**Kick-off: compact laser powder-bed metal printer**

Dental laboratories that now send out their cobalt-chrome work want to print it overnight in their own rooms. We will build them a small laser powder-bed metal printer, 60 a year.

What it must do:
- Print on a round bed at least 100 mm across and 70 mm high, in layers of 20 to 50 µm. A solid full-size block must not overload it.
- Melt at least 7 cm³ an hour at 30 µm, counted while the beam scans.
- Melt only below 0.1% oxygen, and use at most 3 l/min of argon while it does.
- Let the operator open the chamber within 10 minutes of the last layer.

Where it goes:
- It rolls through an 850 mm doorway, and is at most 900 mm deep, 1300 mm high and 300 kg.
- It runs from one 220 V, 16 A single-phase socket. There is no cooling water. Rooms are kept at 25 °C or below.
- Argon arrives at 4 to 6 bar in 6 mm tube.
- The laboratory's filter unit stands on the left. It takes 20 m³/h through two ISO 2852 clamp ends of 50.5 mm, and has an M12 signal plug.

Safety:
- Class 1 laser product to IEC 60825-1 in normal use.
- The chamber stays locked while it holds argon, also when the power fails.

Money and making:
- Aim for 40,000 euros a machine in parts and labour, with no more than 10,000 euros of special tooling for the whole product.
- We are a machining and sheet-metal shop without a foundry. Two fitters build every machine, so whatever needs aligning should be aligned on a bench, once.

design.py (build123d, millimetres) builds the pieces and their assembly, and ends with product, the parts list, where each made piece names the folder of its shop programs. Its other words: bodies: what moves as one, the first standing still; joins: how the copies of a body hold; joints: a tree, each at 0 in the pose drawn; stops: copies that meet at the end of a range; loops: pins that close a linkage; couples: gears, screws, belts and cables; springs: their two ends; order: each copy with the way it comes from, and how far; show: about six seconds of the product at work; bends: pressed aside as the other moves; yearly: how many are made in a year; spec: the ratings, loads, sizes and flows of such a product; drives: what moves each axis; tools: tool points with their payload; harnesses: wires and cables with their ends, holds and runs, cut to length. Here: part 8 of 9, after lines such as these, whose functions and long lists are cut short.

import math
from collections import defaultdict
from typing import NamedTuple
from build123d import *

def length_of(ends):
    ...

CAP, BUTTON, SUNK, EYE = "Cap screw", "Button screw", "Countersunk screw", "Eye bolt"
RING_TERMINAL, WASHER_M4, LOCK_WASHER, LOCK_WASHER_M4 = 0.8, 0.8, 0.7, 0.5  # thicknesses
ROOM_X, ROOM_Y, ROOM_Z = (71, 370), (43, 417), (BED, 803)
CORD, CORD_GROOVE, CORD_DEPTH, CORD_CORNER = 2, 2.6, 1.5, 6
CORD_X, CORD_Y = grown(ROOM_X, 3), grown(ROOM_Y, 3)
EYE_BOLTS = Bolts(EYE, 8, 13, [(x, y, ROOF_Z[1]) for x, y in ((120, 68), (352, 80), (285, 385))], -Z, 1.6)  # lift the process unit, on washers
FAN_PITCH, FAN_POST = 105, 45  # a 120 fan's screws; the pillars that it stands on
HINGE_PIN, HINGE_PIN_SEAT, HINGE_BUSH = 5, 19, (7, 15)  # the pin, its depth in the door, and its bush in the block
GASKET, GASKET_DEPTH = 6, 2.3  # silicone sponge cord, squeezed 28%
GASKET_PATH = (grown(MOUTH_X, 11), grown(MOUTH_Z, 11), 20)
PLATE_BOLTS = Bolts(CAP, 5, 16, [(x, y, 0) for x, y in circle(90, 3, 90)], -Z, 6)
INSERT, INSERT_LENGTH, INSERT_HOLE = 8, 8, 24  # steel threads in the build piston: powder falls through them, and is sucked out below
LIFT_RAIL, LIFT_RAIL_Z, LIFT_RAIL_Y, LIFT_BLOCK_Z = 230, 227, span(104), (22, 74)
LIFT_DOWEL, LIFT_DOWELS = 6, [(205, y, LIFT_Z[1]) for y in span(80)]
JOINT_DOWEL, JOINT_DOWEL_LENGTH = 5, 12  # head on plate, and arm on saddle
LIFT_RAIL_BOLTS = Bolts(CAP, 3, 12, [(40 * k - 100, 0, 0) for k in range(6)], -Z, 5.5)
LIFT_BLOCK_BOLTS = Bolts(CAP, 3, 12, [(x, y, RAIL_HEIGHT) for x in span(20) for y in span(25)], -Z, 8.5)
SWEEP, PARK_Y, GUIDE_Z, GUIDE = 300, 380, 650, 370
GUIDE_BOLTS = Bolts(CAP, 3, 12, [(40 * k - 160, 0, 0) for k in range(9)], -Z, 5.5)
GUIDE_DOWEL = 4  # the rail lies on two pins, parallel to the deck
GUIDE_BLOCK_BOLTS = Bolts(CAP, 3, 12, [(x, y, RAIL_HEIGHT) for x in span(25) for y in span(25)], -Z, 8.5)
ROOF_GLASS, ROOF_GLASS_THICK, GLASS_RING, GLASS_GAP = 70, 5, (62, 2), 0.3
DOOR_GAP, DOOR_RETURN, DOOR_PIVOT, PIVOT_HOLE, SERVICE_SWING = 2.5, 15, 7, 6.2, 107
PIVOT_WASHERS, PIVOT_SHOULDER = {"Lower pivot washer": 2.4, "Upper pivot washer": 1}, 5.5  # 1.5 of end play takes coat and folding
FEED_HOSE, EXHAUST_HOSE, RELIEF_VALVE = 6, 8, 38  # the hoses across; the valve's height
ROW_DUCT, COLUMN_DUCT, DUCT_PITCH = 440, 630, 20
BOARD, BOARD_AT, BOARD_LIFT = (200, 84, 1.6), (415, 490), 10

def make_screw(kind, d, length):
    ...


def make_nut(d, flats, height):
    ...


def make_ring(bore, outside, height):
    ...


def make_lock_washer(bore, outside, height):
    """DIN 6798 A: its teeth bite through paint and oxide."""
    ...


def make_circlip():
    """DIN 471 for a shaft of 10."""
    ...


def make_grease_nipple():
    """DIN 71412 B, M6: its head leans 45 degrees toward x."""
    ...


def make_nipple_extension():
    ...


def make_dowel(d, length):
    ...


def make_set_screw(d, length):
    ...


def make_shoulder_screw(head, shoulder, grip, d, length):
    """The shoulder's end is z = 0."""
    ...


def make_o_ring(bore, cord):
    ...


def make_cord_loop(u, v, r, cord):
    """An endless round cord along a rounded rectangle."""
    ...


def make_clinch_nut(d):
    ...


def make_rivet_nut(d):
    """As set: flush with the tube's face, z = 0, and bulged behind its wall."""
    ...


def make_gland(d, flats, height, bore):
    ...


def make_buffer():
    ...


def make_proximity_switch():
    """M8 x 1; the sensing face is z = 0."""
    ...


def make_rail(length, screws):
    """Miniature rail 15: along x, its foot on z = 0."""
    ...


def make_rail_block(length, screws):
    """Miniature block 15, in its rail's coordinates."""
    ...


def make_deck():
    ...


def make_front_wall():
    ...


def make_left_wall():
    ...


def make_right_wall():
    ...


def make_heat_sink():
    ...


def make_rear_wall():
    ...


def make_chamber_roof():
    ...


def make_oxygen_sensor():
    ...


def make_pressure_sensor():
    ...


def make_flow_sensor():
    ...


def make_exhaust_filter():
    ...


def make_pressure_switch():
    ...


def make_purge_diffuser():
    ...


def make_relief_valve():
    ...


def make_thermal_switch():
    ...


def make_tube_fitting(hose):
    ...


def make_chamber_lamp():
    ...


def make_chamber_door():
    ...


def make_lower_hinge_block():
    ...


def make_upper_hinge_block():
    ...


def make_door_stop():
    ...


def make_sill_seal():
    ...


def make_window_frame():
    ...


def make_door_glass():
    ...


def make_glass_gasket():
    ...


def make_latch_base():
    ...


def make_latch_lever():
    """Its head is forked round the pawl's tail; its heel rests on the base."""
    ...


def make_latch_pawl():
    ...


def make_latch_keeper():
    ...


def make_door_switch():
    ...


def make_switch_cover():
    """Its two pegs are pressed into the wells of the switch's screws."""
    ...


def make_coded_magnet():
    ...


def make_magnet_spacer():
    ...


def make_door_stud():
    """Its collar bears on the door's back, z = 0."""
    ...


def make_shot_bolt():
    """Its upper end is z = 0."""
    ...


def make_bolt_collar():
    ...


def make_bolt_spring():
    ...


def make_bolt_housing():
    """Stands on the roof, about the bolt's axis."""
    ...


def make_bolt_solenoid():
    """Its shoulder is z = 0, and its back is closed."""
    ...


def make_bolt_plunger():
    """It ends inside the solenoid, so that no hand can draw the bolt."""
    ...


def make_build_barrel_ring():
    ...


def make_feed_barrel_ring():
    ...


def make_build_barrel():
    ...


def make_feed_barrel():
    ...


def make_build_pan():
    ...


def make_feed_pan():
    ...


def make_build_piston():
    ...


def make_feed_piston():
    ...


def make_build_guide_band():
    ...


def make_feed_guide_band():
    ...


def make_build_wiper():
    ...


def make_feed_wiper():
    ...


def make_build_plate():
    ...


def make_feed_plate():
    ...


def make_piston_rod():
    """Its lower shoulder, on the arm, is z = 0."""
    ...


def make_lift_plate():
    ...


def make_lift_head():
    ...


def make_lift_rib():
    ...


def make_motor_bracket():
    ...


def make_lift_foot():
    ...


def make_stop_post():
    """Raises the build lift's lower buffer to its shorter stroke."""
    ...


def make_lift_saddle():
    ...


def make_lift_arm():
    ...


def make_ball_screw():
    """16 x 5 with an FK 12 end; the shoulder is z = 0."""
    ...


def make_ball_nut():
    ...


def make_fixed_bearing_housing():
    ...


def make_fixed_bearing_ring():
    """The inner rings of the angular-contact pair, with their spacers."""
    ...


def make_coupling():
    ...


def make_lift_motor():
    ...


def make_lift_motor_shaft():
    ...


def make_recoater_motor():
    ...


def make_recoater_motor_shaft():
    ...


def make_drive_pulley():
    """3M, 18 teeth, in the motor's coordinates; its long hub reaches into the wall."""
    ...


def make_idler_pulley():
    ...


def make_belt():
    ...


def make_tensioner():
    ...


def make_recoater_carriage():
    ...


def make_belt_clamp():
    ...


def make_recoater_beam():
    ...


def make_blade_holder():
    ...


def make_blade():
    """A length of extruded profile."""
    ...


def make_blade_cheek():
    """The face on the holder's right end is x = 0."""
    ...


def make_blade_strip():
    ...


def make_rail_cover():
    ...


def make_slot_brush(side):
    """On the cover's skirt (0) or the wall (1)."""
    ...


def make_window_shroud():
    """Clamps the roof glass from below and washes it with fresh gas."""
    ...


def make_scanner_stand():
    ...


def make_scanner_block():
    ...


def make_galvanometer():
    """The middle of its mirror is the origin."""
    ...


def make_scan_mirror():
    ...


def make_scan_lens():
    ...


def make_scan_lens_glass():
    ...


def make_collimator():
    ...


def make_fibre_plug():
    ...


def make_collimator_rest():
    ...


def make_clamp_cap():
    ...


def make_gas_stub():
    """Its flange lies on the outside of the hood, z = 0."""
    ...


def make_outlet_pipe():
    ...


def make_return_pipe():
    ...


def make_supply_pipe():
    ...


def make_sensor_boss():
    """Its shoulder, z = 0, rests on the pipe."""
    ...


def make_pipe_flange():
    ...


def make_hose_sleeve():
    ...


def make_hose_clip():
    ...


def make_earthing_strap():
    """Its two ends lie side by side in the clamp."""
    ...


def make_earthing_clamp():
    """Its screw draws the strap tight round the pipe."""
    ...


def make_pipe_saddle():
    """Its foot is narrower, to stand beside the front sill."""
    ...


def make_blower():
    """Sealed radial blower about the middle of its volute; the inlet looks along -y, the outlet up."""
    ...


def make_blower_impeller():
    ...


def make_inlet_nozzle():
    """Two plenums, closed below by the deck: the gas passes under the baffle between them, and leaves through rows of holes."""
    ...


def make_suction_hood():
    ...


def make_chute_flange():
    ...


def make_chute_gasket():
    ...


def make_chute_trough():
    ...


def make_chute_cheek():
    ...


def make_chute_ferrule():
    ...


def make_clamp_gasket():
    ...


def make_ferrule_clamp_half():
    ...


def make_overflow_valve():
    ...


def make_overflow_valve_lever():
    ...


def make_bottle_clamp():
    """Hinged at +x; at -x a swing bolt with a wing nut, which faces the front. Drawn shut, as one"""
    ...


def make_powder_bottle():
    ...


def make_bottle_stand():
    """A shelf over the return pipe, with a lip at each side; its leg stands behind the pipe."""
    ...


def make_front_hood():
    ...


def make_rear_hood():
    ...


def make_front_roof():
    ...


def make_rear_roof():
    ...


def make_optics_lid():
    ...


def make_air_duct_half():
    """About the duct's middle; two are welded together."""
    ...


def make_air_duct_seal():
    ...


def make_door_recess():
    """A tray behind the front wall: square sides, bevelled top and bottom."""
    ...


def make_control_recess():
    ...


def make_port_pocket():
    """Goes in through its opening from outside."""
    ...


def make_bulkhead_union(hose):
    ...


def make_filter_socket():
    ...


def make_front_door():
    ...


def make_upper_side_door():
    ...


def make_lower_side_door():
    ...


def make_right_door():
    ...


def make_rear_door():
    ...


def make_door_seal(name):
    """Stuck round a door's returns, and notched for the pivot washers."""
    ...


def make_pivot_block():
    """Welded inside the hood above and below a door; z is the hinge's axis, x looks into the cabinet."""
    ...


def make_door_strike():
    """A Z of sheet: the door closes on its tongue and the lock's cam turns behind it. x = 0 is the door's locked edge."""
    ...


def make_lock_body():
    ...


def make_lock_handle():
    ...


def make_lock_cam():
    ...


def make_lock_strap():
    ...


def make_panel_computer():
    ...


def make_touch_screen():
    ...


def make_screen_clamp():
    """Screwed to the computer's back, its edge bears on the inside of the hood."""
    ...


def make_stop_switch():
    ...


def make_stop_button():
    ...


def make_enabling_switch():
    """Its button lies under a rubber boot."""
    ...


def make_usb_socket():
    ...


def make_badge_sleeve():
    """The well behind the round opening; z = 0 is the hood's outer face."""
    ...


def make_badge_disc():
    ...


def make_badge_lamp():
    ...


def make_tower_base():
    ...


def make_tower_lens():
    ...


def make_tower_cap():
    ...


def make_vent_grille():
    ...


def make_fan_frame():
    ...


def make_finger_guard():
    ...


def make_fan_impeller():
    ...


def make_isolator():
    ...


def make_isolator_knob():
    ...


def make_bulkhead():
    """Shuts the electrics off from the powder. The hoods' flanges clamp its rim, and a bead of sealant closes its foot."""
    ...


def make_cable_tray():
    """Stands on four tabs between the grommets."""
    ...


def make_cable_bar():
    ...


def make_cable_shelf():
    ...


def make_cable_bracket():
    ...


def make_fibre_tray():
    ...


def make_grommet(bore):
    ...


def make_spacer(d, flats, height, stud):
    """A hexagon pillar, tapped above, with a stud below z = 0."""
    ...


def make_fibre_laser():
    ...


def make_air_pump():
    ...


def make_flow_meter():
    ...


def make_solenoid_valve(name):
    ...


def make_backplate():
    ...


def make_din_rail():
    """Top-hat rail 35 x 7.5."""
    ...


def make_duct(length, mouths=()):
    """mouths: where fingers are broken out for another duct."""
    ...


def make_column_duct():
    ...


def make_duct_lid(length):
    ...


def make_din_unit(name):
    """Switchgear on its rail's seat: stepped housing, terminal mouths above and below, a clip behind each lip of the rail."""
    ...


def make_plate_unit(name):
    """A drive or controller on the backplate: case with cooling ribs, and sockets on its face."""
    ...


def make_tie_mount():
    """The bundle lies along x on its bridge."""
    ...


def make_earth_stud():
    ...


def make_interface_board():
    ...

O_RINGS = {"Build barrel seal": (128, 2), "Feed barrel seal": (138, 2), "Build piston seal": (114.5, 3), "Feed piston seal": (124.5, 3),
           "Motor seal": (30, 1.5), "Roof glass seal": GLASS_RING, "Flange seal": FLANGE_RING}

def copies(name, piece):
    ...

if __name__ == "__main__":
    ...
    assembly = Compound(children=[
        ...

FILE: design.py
        *copies("Flow meter", make_flow_meter()),  # Flow meter
        *copies("Solenoid valve", make_solenoid_valve("Solenoid valve")),  # Solenoid valve
        *copies("Exhaust valve", make_solenoid_valve("Exhaust valve")),  # Exhaust valve
        *copies("Pipe saddle", make_pipe_saddle()),  # Pipe saddle
        *copies("Return pipe", make_return_pipe()),  # Return pipe
        *copies("Clamp cap", make_clamp_cap()),  # Clamp cap
        *copies("Hose sleeve", make_hose_sleeve()),  # Hose sleeve
        *copies("Hose clip", make_hose_clip()),  # Hose clip
        *copies("Earthing clamp", make_earthing_clamp()),  # Earthing clamp
        *copies("Earthing strap", make_earthing_strap()),  # Earthing strap
        *copies("Blower", make_blower()),  # Blower
        *copies("Blower impeller", make_blower_impeller()),  # Blower impeller
        *copies("Deck", make_deck()),  # Deck
        *copies("Tube fitting", make_tube_fitting(FEED_HOSE)),  # Tube fitting
        *copies("Exhaust fitting", make_tube_fitting(EXHAUST_HOSE)),  # Exhaust fitting
        *copies("Chamber cord", make_cord_loop(CORD_X, CORD_Y, CORD_CORNER, CORD)),  # Chamber cord
        *copies("Inlet nozzle", make_inlet_nozzle()),  # Inlet nozzle
        *copies("Suction hood", make_suction_hood()),  # Suction hood
        *copies("Rear wall", make_rear_wall()),  # Rear wall
        *copies("Buffer", make_buffer()),  # Buffer
        *copies("Corner cord", make_ring(0, CORD, length_of(ROOM_Z))),  # Corner cord
        *copies("Right wall", make_right_wall()),  # Right wall
        *copies("Recoater rail", make_rail(GUIDE, GUIDE_BOLTS)),  # Recoater rail
        *copies("Recoater block", make_rail_block(59, GUIDE_BLOCK_BOLTS)),  # Recoater block
        *copies("Recoater motor", make_recoater_motor()),  # Recoater motor
        *copies("Recoater motor shaft", make_recoater_motor_shaft()),  # Recoater motor shaft
        *copies("Motor seal", make_o_ring(*O_RINGS["Motor seal"])),  # Motor seal
        *copies("Drive pulley", make_drive_pulley()),  # Drive pulley
        *copies("Pulley set screw", make_set_screw(4, 6)),  # Pulley set screw
        *copies("Tensioner", make_tensioner()),  # Tensioner
        *copies("Idler pulley", make_idler_pulley()),  # Idler pulley
        *copies("Idler screw", make_shoulder_screw(9, 5, 13, 4, 6)),  # Idler screw
        *copies("Belt", make_belt()),  # Belt
        *copies("Recoater carriage", make_recoater_carriage()),  # Recoater carriage
        *copies("Recoater beam", make_recoater_beam()),  # Recoater beam
        *copies("Blade holder", make_blade_holder()),  # Blade holder
        *copies("Jack screw", make_set_screw(5, 12)),  # Jack screw
        *copies("Blade", make_blade()),  # Blade
        *copies("Blade strip", make_blade_strip()),  # Blade strip
        *copies("Belt clamp", make_belt_clamp()),  # Belt clamp
        *copies("Proximity switch", make_proximity_switch()),  # Proximity switch
        *copies("Thin nut M8", make_nut(8, 13, 4)),  # Thin nut M8
        *copies("Sealing nut", make_nut(8, 13, 6.5)),  # Sealing nut
        *copies("Left wall", make_left_wall()),  # Left wall
        *copies("Front wall", make_front_wall()),  # Front wall
        *copies("Door switch", make_door_switch()),  # Door switch
        *copies("Switch cover", make_switch_cover()),  # Switch cover
        *copies("Chamber door", make_chamber_door()),  # Chamber door
        *copies("Glass gasket", make_glass_gasket()),  # Glass gasket
        *copies("Door glass", make_door_glass()),  # Door glass
        *copies("Window frame", make_window_frame()),  # Window frame
        *copies("Door gasket", make_cord_loop(*GASKET_PATH, GASKET)),  # Door gasket
        *copies("Door magnet", make_ring(0, 10, 3)),  # Door magnet
        *copies("Coded magnet", make_coded_magnet()),  # Coded magnet
        *copies("Magnet spacer", make_magnet_spacer()),  # Magnet spacer
        *copies("Door stud", make_door_stud()),  # Door stud
        *copies("Bolt housing", make_bolt_housing()),  # Bolt housing
        *copies("Bolt spring", make_bolt_spring()),  # Bolt spring
        *copies("Bolt solenoid", make_bolt_solenoid()),  # Bolt solenoid
        *copies("Bolt plunger", make_bolt_plunger()),  # Bolt plunger
        *copies("Bolt collar", make_bolt_collar()),  # Bolt collar
        *copies("Shot bolt", make_shot_bolt()),  # Shot bolt
        *copies("Latch base", make_latch_base()),  # Latch base
        *copies("Latch lever", make_latch_lever()),  # Latch lever
        *copies("Latch pawl", make_latch_pawl()),  # Latch pawl
        *copies("Door stop", make_door_stop()),  # Door stop
        *copies("Sill seal", make_sill_seal()),  # Sill seal
        *copies("Latch keeper", make_latch_keeper()),  # Latch keeper
        *copies("Hinge pin", make_dowel(5, 40)),  # Hinge pin
        *copies("Nylon washer", make_ring(5.3, 10, 1)),  # Nylon washer
        *copies("Lower hinge block", make_lower_hinge_block()),  # Lower hinge block
        *copies("Upper hinge block", make_upper_hinge_block()),  # Upper hinge block
        *copies("Rail cover", make_rail_cover()),  # Rail cover
        *copies("Cover brush", make_slot_brush(0)),  # Cover brush
        *copies("Wall brush", make_slot_brush(1)),  # Wall brush
        *copies("Blade cheek", make_blade_cheek()),  # Blade cheek
        *copies("Build barrel", make_build_barrel()),  # Build barrel
        *copies("Build barrel seal", make_o_ring(*O_RINGS["Build barrel seal"])),  # Build barrel seal
        *copies("Build piston", make_build_piston()),  # Build piston
        *copies("Piston rod", make_piston_rod()),  # Piston rod
        *copies("Build guide band", make_build_guide_band()),  # Build guide band
        *copies("Build piston seal", make_o_ring(*O_RINGS["Build piston seal"])),  # Build piston seal
        *copies("Build wiper", make_build_wiper()),  # Build wiper
        *copies("Build plate", make_build_plate()),  # Build plate
        *copies("Lift plate", make_lift_plate()),  # Lift plate
        *copies("Lift rib", make_lift_rib()),  # Lift rib
        *copies("Lift head", make_lift_head()),  # Lift head
        *copies("Lift rail", make_rail(LIFT_RAIL, LIFT_RAIL_BOLTS)),  # Lift rail
        *copies("Lift block", make_rail_block(42, LIFT_BLOCK_BOLTS)),  # Lift block
        *copies("Lift saddle", make_lift_saddle()),  # Lift saddle
        *copies("Lift arm", make_lift_arm()),  # Lift arm
        *copies("Motor bracket", make_motor_bracket()),  # Motor bracket
        *copies("Fixed bearing housing", make_fixed_bearing_housing()),  # Fixed bearing housing
        *copies("Fixed bearing ring", make_fixed_bearing_ring()),  # Fixed bearing ring
        *copies("Ball screw", make_ball_screw()),  # Ball screw
        *copies("Ball nut", make_ball_nut()),  # Ball nut
        *copies("Bearing locknut", make_nut(12, 19, 8)),  # Bearing locknut
        *copies("Lift foot", make_lift_foot()),  # Lift foot
        *copies("Foot bearing outer ring", make_ring(15.7, 26, 8)),  # Foot bearing outer ring
        *copies("Foot bearing inner ring", make_ring(10, 15.1, 8)),  # Foot bearing inner ring
        *copies("Stop post", make_stop_post()),  # Stop post
        *copies("Build barrel ring", make_build_barrel_ring()),  # Build barrel ring
        *copies("Feed barrel ring", make_feed_barrel_ring()),  # Feed barrel ring
        *copies("Circlip", make_circlip()),  # Circlip
        *copies("Grease nipple", make_grease_nipple()),  # Grease nipple
        *copies("Nipple extension", make_nipple_extension()),  # Nipple extension
        *copies("Thread insert", make_ring(PLATE_BOLTS.d, INSERT, INSERT_LENGTH)),  # Thread insert
        *copies("Lift dowel", make_dowel(LIFT_DOWEL, 20)),  # Lift dowel
        *copies("Joint dowel", make_dowel(JOINT_DOWEL, JOINT_DOWEL_LENGTH)),  # Joint dowel
        *copies("Build pan", make_build_pan()),  # Build pan
        *copies("Feed pan", make_feed_pan()),  # Feed pan
        *copies("Rail dowel", make_dowel(GUIDE_DOWEL, 10)),  # Rail dowel
        *copies("Hinge bush", make_ring(HINGE_PIN + 0.06, HINGE_BUSH[0] + 0.04, HINGE_BUSH[1])),  # Hinge bush
        *copies("Washer M8", make_ring(8.4, 16, EYE_BOLTS.grip)),  # Washer M8
        *copies("Washer M4", make_ring(4.3, 9, WASHER_M4)),  # Washer M4
        *copies("Eye bolt M8x13", make_screw(EYE, 8, 13)),  # Eye bolt M8x13
        *copies("Lock washer", make_lock_washer(6.4, 11, LOCK_WASHER)),  # Lock washer
        *copies("Lock washer M4", make_lock_washer(4.3, 8, LOCK_WASHER_M4)),  # Lock washer M4
        *copies("Coupling", make_coupling()),  # Coupling
        *copies("Lift motor", make_lift_motor()),  # Lift motor
        *copies("Lift motor shaft", make_lift_motor_shaft()),  # Lift motor shaft
        *copies("Feed barrel", make_feed_barrel()),  # Feed barrel
        *copies("Feed barrel seal", make_o_ring(*O_RINGS["Feed barrel seal"])),  # Feed barrel seal
        *copies("Feed piston", make_feed_piston()),  # Feed piston
        *copies("Feed guide band", make_feed_guide_band()),  # Feed guide band
        *copies("Feed piston seal", make_o_ring(*O_RINGS["Feed piston seal"])),  # Feed piston seal
        *copies("Feed wiper", make_feed_wiper()),  # Feed wiper
        *copies("Feed plate", make_feed_plate()),  # Feed plate
        *copies("Chamber roof", make_chamber_roof()),  # Chamber roof
        *copies("Roof glass seal", make_o_ring(*O_RINGS["Roof glass seal"])),  # Roof glass seal
        *copies("Roof glass", make_ring(0, ROOF_GLASS, ROOF_GLASS_THICK)),  # Roof glass
        *copies("Window shroud", make_window_shroud()),  # Window shroud
        *copies("Shroud plug", make_set_screw(6, 6)),  # Shroud plug
        *copies("Chamber lamp", make_chamber_lamp()),  # Chamber lamp
        *copies("Relief valve", make_relief_valve()),  # Relief valve
        *copies("Pressure sensor", make_pressure_sensor()),  # Pressure sensor
        *copies("Exhaust filter", make_exhaust_filter()),  # Exhaust filter
        *copies("Lamp gland", make_gland(12, 15, 22, 4.5)),  # Lamp gland
        *copies("Stand dowel", make_dowel(5, 16)),  # Stand dowel
        *copies("Scanner stand", make_scanner_stand()),  # Scanner stand
        *copies("Scanner block", make_scanner_block()),  # Scanner block

        *copies("Galvanometer", make_galvanometer()),  # Galvanometer
        *copies("Scan mirror", make_scan_mirror()),  # Scan mirror
        *copies("Scan lens", make_scan_lens()),  # Scan lens
        *copies("Scan lens glass", make_scan_lens_glass()),  # Scan lens glass
        *copies("Collimator", make_collimator()),  # Collimator
        *copies("Collimator rest", make_collimator_rest()),  # Collimator rest
        *copies("Oxygen sensor", make_oxygen_sensor()),  # Oxygen sensor
        *copies("Trace oxygen sensor", make_oxygen_sensor()),  # Trace oxygen sensor
        *copies("Pressure switch", make_pressure_switch()),  # Pressure switch
        *copies("Air pump", make_air_pump()),  # Air pump
        *copies("Heat sink", make_heat_sink()),  # Heat sink
        *copies("Fan post", make_spacer(4, 7, FAN_POST, 7)),  # Fan post
        *copies("Purge diffuser", make_purge_diffuser()),  # Purge diffuser
        *copies("Thermal switch", make_thermal_switch()),  # Thermal switch
        *copies("Outlet pipe", make_outlet_pipe()),  # Outlet pipe
        *copies("Pipe flange", make_pipe_flange()),  # Pipe flange
        *copies("Flange seal", make_o_ring(*O_RINGS["Flange seal"])),  # Flange seal
        *copies("Supply pipe", make_supply_pipe()),  # Supply pipe
        *copies("Sensor boss", make_sensor_boss()),  # Sensor boss
        *copies("Flow sensor", make_flow_sensor()),  # Flow sensor
        *copies("Chute trough", make_chute_trough()),  # Chute trough
        *copies("Chute cheek", make_chute_cheek()),  # Chute cheek
        *copies("Chute flange", make_chute_flange()),  # Chute flange
        *copies("Chute ferrule", make_chute_ferrule()),  # Chute ferrule
        *copies("Chute gasket", make_chute_gasket()),  # Chute gasket
        *copies("Clamp gasket", make_clamp_gasket()),  # Clamp gasket
        *copies("Overflow valve", make_overflow_valve()),  # Overflow valve
        *copies("Overflow valve lever", make_overflow_valve_lever()),  # Overflow valve lever
        *copies("Powder bottle", make_powder_bottle()),  # Powder bottle
        *copies("Bottle clamp", make_bottle_clamp()),  # Bottle clamp
        *copies("Bottle stand", make_bottle_stand()),  # Bottle stand
        *copies("Ferrule clamp half", make_ferrule_clamp_half()),  # Ferrule clamp half
        *copies("Bulkhead", make_bulkhead()),  # Bulkhead
        *copies("Cable tray", make_cable_tray()),  # Cable tray
        *copies("Cable bar", make_cable_bar()),  # Cable bar
        *copies("Cable shelf", make_cable_shelf()),  # Cable shelf
        *copies("Cable bracket", make_cable_bracket()),  # Cable bracket
        *copies("Fibre tray", make_fibre_tray()),  # Fibre tray
        *copies("Grommet 8", make_grommet(8)),  # Grommet 8
        *copies("Grommet 12", make_grommet(12)),  # Grommet 12
        *copies("Grommet 19", make_grommet(19)),  # Grommet 19
        *copies("Grommet 25", make_grommet(25)),  # Grommet 25
        *copies("Backplate spacer", make_spacer(6, 10, 12, 9)),  # Backplate spacer
        *copies("Nut M6", make_nut(6, 10, 5.2)),  # Nut M6
        *copies("Fibre laser", make_fibre_laser()),  # Fibre laser
        *copies("Air duct seal", make_air_duct_seal()),  # Air duct seal
        *copies("Fibre plug", make_fibre_plug()),  # Fibre plug
        *copies("Backplate", make_backplate()),  # Backplate
        *copies("DIN rail", make_din_rail()),  # DIN rail
        *copies("Row duct", make_duct(ROW_DUCT)),  # Row duct
        *copies("Column duct", make_column_duct()),  # Column duct
        *copies("Board spacer", make_spacer(3, 5.5, BOARD_LIFT, 5)),  # Board spacer
        *copies("Interface board", make_interface_board()),  # Interface board
        *copies("Servo drive", make_plate_unit("Servo drive")),  # Servo drive
        *copies("Mirror driver", make_plate_unit("Mirror driver")),  # Mirror driver
        *copies("Motion controller", make_plate_unit("Motion controller")),  # Motion controller
        *copies("Scan card", make_plate_unit("Scan card")),  # Scan card
        *copies("Main breaker", make_din_unit("Main breaker")),  # Main breaker
        *copies("Branch breaker", make_din_unit("Branch breaker")),  # Branch breaker
        *copies("Contactor", make_din_unit("Contactor")),  # Contactor
        *copies("Safety relay", make_din_unit("Safety relay")),  # Safety relay
        *copies("Control supply", make_din_unit("Control supply")),  # Control supply
        *copies("Scanner supply", make_din_unit("Scanner supply")),  # Scanner supply
        *copies("Terminal strip", make_din_unit("Terminal strip")),  # Terminal strip
        *copies("Signal terminals", make_din_unit("Signal terminals")),  # Signal terminals
        *copies("Circuit protector", make_din_unit("Circuit protector")),  # Circuit protector
        *copies("Earth terminals", make_din_unit("Earth terminals")),  # Earth terminals
        *copies("Mains filter", make_din_unit("Mains filter")),  # Mains filter
        *copies("Row duct lid", make_duct_lid(ROW_DUCT)),  # Row duct lid
        *copies("Column duct lid", make_duct_lid(COLUMN_DUCT)),  # Column duct lid
        *copies("Front hood", make_front_hood()),  # Front hood
        *copies("Door recess", make_door_recess()),  # Door recess
        *copies("Control recess", make_control_recess()),  # Control recess
        *copies("Pivot block", make_pivot_block()),  # Pivot block
        *copies("Door strike", make_door_strike()),  # Door strike
        *copies("Front roof", make_front_roof()),  # Front roof
        *copies("Clinch nut", make_clinch_nut(5)),  # Clinch nut
        *copies("Clinch nut M4", make_clinch_nut(4)),  # Clinch nut M4
        *copies("Rivet nut M5", make_rivet_nut(5)),  # Rivet nut M5
        *copies("Rivet nut M6", make_rivet_nut(6)),  # Rivet nut M6
        *copies("Front door", make_front_door()),  # Front door
        *copies("Lock body", make_lock_body()),  # Lock body
        *copies("Lock handle", make_lock_handle()),  # Lock handle
        *copies("Lock strap", make_lock_strap()),  # Lock strap
        *copies("Lower pivot washer", make_ring(PIVOT_HOLE, 10, PIVOT_WASHERS["Lower pivot washer"])),  # Lower pivot washer
        *copies("Upper pivot washer", make_ring(PIVOT_HOLE, 10, PIVOT_WASHERS["Upper pivot washer"])),  # Upper pivot washer
        *copies("Pivot screw", make_shoulder_screw(9, 6, PIVOT_SHOULDER, 5, 8)),  # Pivot screw
        *copies("Lock cam", make_lock_cam()),  # Lock cam
        *copies("Upper side door", make_upper_side_door()),  # Upper side door
        *copies("Lower side door", make_lower_side_door()),  # Lower side door
        *copies("Right door", make_right_door()),  # Right door
        *copies("Panel computer", make_panel_computer()),  # Panel computer
        *copies("Touch screen", make_touch_screen()),  # Touch screen
        *copies("Screen clamp", make_screen_clamp()),  # Screen clamp
        *copies("Stop switch", make_stop_switch()),  # Stop switch
        *copies("Stop button", make_stop_button()),  # Stop button
        *copies("Enabling switch", make_enabling_switch()),  # Enabling switch
        *copies("USB socket", make_usb_socket()),  # USB socket
        *copies("Panel nut", make_nut(22, 27, 5)),  # Panel nut
        *copies("Badge sleeve", make_badge_sleeve()),  # Badge sleeve
        *copies("Badge disc", make_badge_disc()),  # Badge disc
        *copies("Badge lamp", make_badge_lamp()),  # Badge lamp
        *copies("Tower base", make_tower_base()),  # Tower base
        *copies("Green lamp", make_tower_lens()),  # Green lamp
        *copies("Yellow lamp", make_tower_lens()),  # Yellow lamp
        *copies("Red lamp", make_tower_lens()),  # Red lamp
        *copies("Tower cap", make_tower_cap()),  # Tower cap
        *copies("Nut M4", make_nut(4, 7, 3.2)),  # Nut M4
        *copies("Nut M5", make_nut(5, 8, 4.7)),  # Nut M5
        *copies("Vent grille", make_vent_grille()),  # Vent grille
        *copies("Gas stub", make_gas_stub()),  # Gas stub
        *copies("Port pocket", make_port_pocket()),  # Port pocket
        *copies("Filter socket", make_filter_socket()),  # Filter socket
        *copies("Bulkhead union", make_bulkhead_union(FEED_HOSE)),  # Bulkhead union
        *copies("Exhaust union", make_bulkhead_union(EXHAUST_HOSE)),  # Exhaust union
        *copies("Thin nut M16", make_nut(16, 24, 8)),  # Thin nut M16
        *copies("Rear hood", make_rear_hood()),  # Rear hood
        *copies("Rear roof", make_rear_roof()),  # Rear roof
        *copies("Optics lid", make_optics_lid()),  # Optics lid
        *copies("Air duct half", make_air_duct_half()),  # Air duct half
        *copies("Rear door", make_rear_door()),  # Rear door
        *copies("Front door seal", make_door_seal("Front door")),  # Front door seal
        *copies("Upper side door seal", make_door_seal("Upper side door")),  # Upper side door seal
        *copies("Lower side door seal", make_door_seal("Lower side door")),  # Lower side door seal
        *copies("Right door seal", make_door_seal("Right door")),  # Right door seal
        *copies("Rear door seal", make_door_seal("Rear door")),  # Rear door seal
        *copies("Isolator", make_isolator()),  # Isolator
        *copies("Isolator knob", make_isolator_knob()),  # Isolator knob
        *copies("Cable gland", make_gland(16, 19, 25, 10)),  # Cable gland
        *copies("Fan frame", make_fan_frame()),  # Fan frame
        *copies("Fan impeller", make_fan_impeller()),  # Fan impeller
        *copies("Finger guard", make_finger_guard()),  # Finger guard
        *copies("Tie mount", make_tie_mount()),  # Tie mount
        *copies("Earth stud", make_earth_stud()),  # Earth stud
        *copies("Button screw M3x6", make_screw(BUTTON, 3, 6)),  # Button screw M3x6
        *copies("Button screw M3x10", make_screw(BUTTON, 3, 10)),  # Button screw M3x10
        *copies("Button screw M4x6", make_screw(BUTTON, 4, 6)),  # Button screw M4x6
        *copies("Button screw M4x8", make_screw(BUTTON, 4, 8)),  # Button screw M4x8
        *copies("Button screw M4x10", make_screw(BUTTON, 4, 10)),  # Button screw M4x10
        *copies("Button screw M4x12", make_screw(BUTTON, 4, 12)),  # Button screw M4x12
        *copies("Button screw M4x16", make_screw(BUTTON, 4, 16)),  # Button screw M4x16
        *copies("Button screw M5x8", make_screw(BUTTON, 5, 8)),  # Button screw M5x8
        *copies("Button screw M5x16", make_screw(BUTTON, 5, 16)),  # Button screw M5x16
        *copies("Button screw M6x10", make_screw(BUTTON, 6, 10)),  # Button screw M6x10
        *copies("Button screw M6x12", make_screw(BUTTON, 6, 12)),  # Button screw M6x12
        *copies("Button screw M6x16", make_screw(BUTTON, 6, 16)),  # Button screw M6x16
        *copies("Button screw M6x20", make_screw(BUTTON, 6, 20)),  # Button screw M6x20
        *copies("Cap screw M3x10", make_screw(CAP, 3, 10)),  # Cap screw M3x10
        *copies("Cap screw M3x12", make_screw(CAP, 3, 12)),  # Cap screw M3x12
        *copies("Cap screw M4x12", make_screw(CAP, 4, 12)),  # Cap screw M4x12
        *copies("Cap screw M4x16", make_screw(CAP, 4, 16)),  # Cap screw M4x16
        *copies("Cap screw M4x20", make_screw(CAP, 4, 20)),  # Cap screw M4x20
        *copies("Cap screw M4x50", make_screw(CAP, 4, 50)),  # Cap screw M4x50
        *copies("Cap screw M4x55", make_screw(CAP, 4, 55)),  # Cap screw M4x55
        *copies("Cap screw M5x16", make_screw(CAP, 5, 16)),  # Cap screw M5x16
        *copies("Cap screw M5x20", make_screw(CAP, 5, 20)),  # Cap screw M5x20
        *copies("Cap screw M5x25", make_screw(CAP, 5, 25)),  # Cap screw M5x25
        *copies("Cap screw M5x30", make_screw(CAP, 5, 30)),  # Cap screw M5x30
        *copies("Cap screw M5x70", make_screw(CAP, 5, 70)),  # Cap screw M5x70
        *copies("Cap screw M6x12", make_screw(CAP, 6, 12)),  # Cap screw M6x12
        *copies("Cap screw M6x20", make_screw(CAP, 6, 20)),  # Cap screw M6x20
        *copies("Cap screw M6x25", make_screw(CAP, 6, 25)),  # Cap screw M6x25
        *copies("Cap screw M6x50", make_screw(CAP, 6, 50)),  # Cap screw M6x50
        *copies("Cap screw M8x25", make_screw(CAP, 8, 25)),  # Cap screw M8x25
        *copies("Cap screw M8x35", make_screw(CAP, 8, 35)),  # Cap screw M8x35
        *copies("Countersunk screw M5x16", make_screw(SUNK, 5, 16)),  # Countersunk screw M5x16
    ])
